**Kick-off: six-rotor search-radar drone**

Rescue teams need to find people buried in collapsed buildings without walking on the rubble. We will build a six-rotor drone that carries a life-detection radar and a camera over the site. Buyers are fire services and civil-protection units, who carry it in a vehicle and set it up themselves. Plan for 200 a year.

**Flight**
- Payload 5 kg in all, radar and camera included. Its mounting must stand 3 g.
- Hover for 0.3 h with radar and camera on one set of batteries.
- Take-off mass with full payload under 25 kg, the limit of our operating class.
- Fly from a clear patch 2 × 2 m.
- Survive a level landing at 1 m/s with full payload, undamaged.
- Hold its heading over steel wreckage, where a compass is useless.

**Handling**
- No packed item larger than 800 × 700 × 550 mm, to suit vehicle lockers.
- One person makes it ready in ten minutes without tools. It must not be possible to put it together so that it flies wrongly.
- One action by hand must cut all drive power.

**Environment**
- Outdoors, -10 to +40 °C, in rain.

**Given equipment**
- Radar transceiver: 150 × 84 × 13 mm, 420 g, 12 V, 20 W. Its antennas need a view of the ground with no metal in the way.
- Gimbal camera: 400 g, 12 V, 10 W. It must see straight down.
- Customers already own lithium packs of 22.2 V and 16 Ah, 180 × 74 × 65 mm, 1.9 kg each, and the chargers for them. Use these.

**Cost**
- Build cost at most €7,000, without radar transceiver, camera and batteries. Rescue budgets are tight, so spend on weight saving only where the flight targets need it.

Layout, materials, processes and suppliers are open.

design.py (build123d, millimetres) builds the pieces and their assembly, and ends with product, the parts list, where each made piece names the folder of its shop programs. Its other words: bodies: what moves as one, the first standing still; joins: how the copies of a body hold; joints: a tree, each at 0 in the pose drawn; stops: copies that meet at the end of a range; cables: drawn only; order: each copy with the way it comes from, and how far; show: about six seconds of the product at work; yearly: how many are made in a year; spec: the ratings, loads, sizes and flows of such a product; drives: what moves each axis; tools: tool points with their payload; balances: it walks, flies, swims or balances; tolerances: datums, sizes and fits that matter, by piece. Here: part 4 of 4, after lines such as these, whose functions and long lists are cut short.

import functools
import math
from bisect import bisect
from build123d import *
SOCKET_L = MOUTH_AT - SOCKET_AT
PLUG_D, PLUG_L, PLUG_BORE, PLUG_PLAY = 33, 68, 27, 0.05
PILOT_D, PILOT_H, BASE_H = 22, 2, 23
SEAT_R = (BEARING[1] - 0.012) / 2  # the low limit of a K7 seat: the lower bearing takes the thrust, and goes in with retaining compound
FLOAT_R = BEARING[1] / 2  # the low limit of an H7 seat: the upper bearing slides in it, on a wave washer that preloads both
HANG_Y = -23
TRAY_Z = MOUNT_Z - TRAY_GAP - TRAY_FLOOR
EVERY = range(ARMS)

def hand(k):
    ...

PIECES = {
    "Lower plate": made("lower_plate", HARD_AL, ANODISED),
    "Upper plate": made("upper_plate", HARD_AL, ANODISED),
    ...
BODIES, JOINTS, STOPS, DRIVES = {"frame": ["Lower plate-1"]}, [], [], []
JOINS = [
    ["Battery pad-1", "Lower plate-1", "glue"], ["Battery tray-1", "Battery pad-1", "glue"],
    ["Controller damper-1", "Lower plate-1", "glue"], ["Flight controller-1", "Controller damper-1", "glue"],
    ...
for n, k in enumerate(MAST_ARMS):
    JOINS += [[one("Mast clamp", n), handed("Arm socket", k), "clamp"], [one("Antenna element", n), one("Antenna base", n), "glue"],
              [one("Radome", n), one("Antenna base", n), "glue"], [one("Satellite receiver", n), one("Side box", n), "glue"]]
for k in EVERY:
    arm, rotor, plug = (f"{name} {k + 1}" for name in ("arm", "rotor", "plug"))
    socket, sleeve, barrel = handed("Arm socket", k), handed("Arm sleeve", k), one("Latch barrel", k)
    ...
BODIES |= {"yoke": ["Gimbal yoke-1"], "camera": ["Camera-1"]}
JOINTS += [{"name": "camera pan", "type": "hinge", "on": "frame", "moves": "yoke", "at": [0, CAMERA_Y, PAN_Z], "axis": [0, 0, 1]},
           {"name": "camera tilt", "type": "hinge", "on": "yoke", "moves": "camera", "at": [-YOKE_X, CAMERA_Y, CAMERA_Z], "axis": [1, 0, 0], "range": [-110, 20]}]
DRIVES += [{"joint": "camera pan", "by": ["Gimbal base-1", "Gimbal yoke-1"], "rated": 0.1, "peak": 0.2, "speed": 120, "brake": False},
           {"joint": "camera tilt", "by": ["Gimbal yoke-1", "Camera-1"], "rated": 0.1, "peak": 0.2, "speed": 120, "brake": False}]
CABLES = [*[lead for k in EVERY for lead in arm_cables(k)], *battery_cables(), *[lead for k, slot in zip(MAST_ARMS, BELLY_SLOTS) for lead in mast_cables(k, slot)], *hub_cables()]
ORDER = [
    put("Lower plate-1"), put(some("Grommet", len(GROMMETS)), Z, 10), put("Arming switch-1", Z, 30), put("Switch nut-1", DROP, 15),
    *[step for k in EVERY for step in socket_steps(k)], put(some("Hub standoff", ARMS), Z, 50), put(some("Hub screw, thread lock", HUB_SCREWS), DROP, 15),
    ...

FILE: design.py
def spin(turns):
    return {f"rotor {k + 1}": 360 * turns * hand(k) for k in EVERY}


product = {
    "name": "Six-rotor search radar drone (hexacopter)",
    "yearly": 200,
    "pieces": PIECES,
    "bodies": BODIES,
    "joins": JOINS,
    "joints": JOINTS,
    "stops": STOPS,
    "drives": DRIVES,
    "tools": [{"on": "Damper tray-1", "at": [0, HANG_Y, TRAY_Z], "payload_kg": 5}],  # in all, with the radar and the camera
    "balances": True,  # it flies; landed, it stands on its skids
    "cables": CABLES,
    "tolerances": {
        "Motor base": {"general": "ISO 2768-mK", "datums": [[20, 0, 0], [PILOT_D / 2, 0, -1]],
                       "features": [{"at": [0, 0, z], "d": 2 * r, "size": "H7", "position": 0.03, "ra": 0.8} for z, r in ((0, SEAT_R), (BASE_H - 2, FLOAT_R))]},
        **{name: {"general": "ISO 2768-fK", "datums": [[0, 17.8, SOCKET_L]], "features": [{"at": [0, 0, SOCKET_L - 30], "d": PLUG_D, "size": "H7", "ra": 1.6}]}
           for name in ("Arm socket CCW", "Arm socket CW")},
    },
    "order": ORDER,
    "show": [
        {"move": spin(1), "seconds": 1, "steady": True},
        {"move": spin(4) | {"camera tilt": -70}, "seconds": 1.5, "steady": True},
        {"move": spin(9) | {"camera pan": 180}, "seconds": 2, "steady": True},
        {"move": spin(13) | {"camera pan": 360, "camera tilt": 0}, "seconds": 1.5, "steady": True},
    ],
    "spec": {
        "grams": 14800,
        "volts": 44.4, "watts": 2000, "run_hours": 0.3, "use": "aircraft, outdoor", "celsius": [-10, 40], "rpm": 3400,
        "loads": [{"on": "Motor pod-1", "newtons": 54, "way": [0, 0, 1]}, {"on": "Damper tray-1", "newtons": 150, "way": [0, 0, -1]}],  # peak thrust; the payload at 3 g
    },
}
